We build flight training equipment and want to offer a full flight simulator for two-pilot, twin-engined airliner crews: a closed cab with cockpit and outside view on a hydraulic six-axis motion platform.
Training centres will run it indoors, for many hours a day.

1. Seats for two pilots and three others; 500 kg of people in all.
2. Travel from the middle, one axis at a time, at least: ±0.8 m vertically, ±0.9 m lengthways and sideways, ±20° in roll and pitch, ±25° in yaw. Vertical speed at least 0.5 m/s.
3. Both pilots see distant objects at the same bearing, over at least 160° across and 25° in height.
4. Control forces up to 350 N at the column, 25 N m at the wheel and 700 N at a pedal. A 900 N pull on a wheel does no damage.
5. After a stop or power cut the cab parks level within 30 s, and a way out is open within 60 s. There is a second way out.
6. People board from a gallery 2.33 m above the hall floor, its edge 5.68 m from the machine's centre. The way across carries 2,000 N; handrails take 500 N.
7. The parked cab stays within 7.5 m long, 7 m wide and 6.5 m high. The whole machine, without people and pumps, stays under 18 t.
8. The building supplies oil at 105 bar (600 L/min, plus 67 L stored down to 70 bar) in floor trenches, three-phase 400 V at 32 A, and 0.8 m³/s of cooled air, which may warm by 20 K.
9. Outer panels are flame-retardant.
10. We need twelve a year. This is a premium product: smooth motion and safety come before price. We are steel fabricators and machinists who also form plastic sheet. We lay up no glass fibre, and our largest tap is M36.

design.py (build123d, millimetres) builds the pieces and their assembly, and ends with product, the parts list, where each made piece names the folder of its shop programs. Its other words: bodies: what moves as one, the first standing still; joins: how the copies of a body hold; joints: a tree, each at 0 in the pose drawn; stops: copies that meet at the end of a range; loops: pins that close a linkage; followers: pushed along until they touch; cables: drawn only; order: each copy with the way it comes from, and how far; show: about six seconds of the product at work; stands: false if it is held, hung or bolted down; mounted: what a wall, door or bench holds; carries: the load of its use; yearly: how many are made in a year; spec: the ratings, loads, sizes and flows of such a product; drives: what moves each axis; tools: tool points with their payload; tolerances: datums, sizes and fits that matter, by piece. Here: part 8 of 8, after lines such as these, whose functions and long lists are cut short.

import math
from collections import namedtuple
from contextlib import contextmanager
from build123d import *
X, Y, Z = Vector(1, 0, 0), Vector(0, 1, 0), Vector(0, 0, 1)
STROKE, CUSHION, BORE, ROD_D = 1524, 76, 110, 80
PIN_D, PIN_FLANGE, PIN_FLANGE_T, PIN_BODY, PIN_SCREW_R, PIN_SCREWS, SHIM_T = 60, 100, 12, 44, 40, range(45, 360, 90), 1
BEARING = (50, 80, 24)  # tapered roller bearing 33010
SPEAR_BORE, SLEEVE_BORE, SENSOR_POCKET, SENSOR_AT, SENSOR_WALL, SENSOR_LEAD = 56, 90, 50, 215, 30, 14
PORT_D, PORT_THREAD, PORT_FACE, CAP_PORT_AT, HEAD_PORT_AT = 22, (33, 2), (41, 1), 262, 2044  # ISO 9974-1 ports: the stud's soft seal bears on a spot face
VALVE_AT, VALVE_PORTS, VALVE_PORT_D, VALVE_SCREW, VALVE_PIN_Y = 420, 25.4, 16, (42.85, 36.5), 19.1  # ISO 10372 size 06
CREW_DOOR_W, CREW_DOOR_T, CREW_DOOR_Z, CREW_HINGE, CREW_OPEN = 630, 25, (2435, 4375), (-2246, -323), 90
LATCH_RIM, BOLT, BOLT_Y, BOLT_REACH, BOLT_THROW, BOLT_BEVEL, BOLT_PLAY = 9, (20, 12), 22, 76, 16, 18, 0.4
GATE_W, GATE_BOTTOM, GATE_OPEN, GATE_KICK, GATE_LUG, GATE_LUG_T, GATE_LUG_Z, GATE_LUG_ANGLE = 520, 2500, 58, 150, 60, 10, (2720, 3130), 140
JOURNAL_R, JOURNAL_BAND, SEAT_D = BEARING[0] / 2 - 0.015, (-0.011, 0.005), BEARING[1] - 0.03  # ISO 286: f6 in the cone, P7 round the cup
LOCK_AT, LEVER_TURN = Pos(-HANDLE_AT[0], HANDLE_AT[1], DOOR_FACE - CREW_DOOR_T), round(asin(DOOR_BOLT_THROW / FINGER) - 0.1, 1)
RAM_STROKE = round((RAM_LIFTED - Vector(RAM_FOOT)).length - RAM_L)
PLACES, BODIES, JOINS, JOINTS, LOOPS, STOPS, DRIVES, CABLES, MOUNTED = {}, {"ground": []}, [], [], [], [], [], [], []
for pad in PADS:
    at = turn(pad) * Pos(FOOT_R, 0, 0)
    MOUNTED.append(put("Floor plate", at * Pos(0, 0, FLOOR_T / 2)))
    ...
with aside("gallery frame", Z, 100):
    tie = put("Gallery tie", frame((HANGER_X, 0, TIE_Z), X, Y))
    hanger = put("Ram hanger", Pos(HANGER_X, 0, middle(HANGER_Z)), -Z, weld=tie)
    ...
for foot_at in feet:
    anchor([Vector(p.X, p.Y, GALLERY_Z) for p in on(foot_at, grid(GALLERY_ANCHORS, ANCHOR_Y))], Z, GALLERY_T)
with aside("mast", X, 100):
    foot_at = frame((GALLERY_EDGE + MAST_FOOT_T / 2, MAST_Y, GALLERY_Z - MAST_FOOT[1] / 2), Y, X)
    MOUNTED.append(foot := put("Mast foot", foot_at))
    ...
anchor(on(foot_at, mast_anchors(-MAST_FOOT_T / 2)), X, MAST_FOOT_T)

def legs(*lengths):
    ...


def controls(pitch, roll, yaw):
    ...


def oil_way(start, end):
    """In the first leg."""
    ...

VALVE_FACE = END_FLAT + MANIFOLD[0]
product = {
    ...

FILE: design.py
    "show": [
        {"move": {"door lever": LEVER_TURN, "gate bolt": BOLT_THROW}, "seconds": 0.2},
        {"move": {"crew door": -CREW_OPEN, "gate": -GATE_OPEN}, "seconds": 0.7},
        {"move": {"door lever": 0, "gate bolt": 0}, "seconds": 0.2},
        {"move": {"bridge ram": RAM_STROKE}, "seconds": 1},
        {"move": legs(*[STROKE / 2] * 6), "seconds": 1.3},
        {"move": {**legs(1400, 1400, 1100, 250, 250, 1100), **controls(12, 0, 0), "left thrust": -20, "right thrust": -20}, "seconds": 1.2},
        {"move": {**legs(350, 1150, 1250, 850, 650, 300), **controls(0, 45, 8)}, "seconds": 1.8},
        {"move": {**legs(900, 250, 400, 1150, 1300, 1050), **controls(-8, -45, -8)}, "seconds": 1.5},
        {"move": {**legs(*[STROKE / 2] * 6), **controls(0, 0, 0)}, "seconds": 1},
    ],
    "carries": [{"on": ["Seat-1", "Seat-2", "Seat-3", "Pilot seat-1", "Pilot seat-2"], "newtons": 5000}, {"on": ["Bridge deck-1"], "newtons": 2000}],
    "spec": {
        "grams": 15200000,
        "size": [None, 6100, 5740],
        "volts": 400,
        "watts": 15300,
        "flows": [oil_way((VALVE_FACE - 3, 0, VALVE_AT - VALVE_PORTS), (SPEAR_BORE / 2 - 8, 0, CAP_PORT_AT)),
                  oil_way((VALVE_FACE - 3, 0, VALVE_AT + VALVE_PORTS), (SLEEVE_BORE / 2 + 5, 0, HEAD_PORT_AT))],
        "loads": [{"in": "Barrel-1", "bar": 410}, {"in": "Feed pipe-1", "bar": 210}, {"on": "Rear hoop-1", "newtons": 500, "way": -X},
                  {"on": "Bridge rail-1", "newtons": 500, "way": -Y}, {"on": "Control wheel-1", "newtons": 900, "way": -X}],
    },
    "tolerances": {"Joint pin": {"features": [{"at": [JOURNAL_R, 0, -PIN_BODY - BEARING[2] / 2], "size": JOURNAL_BAND}]}},
    "stands": False,
    "mounted": MOUNTED,
}
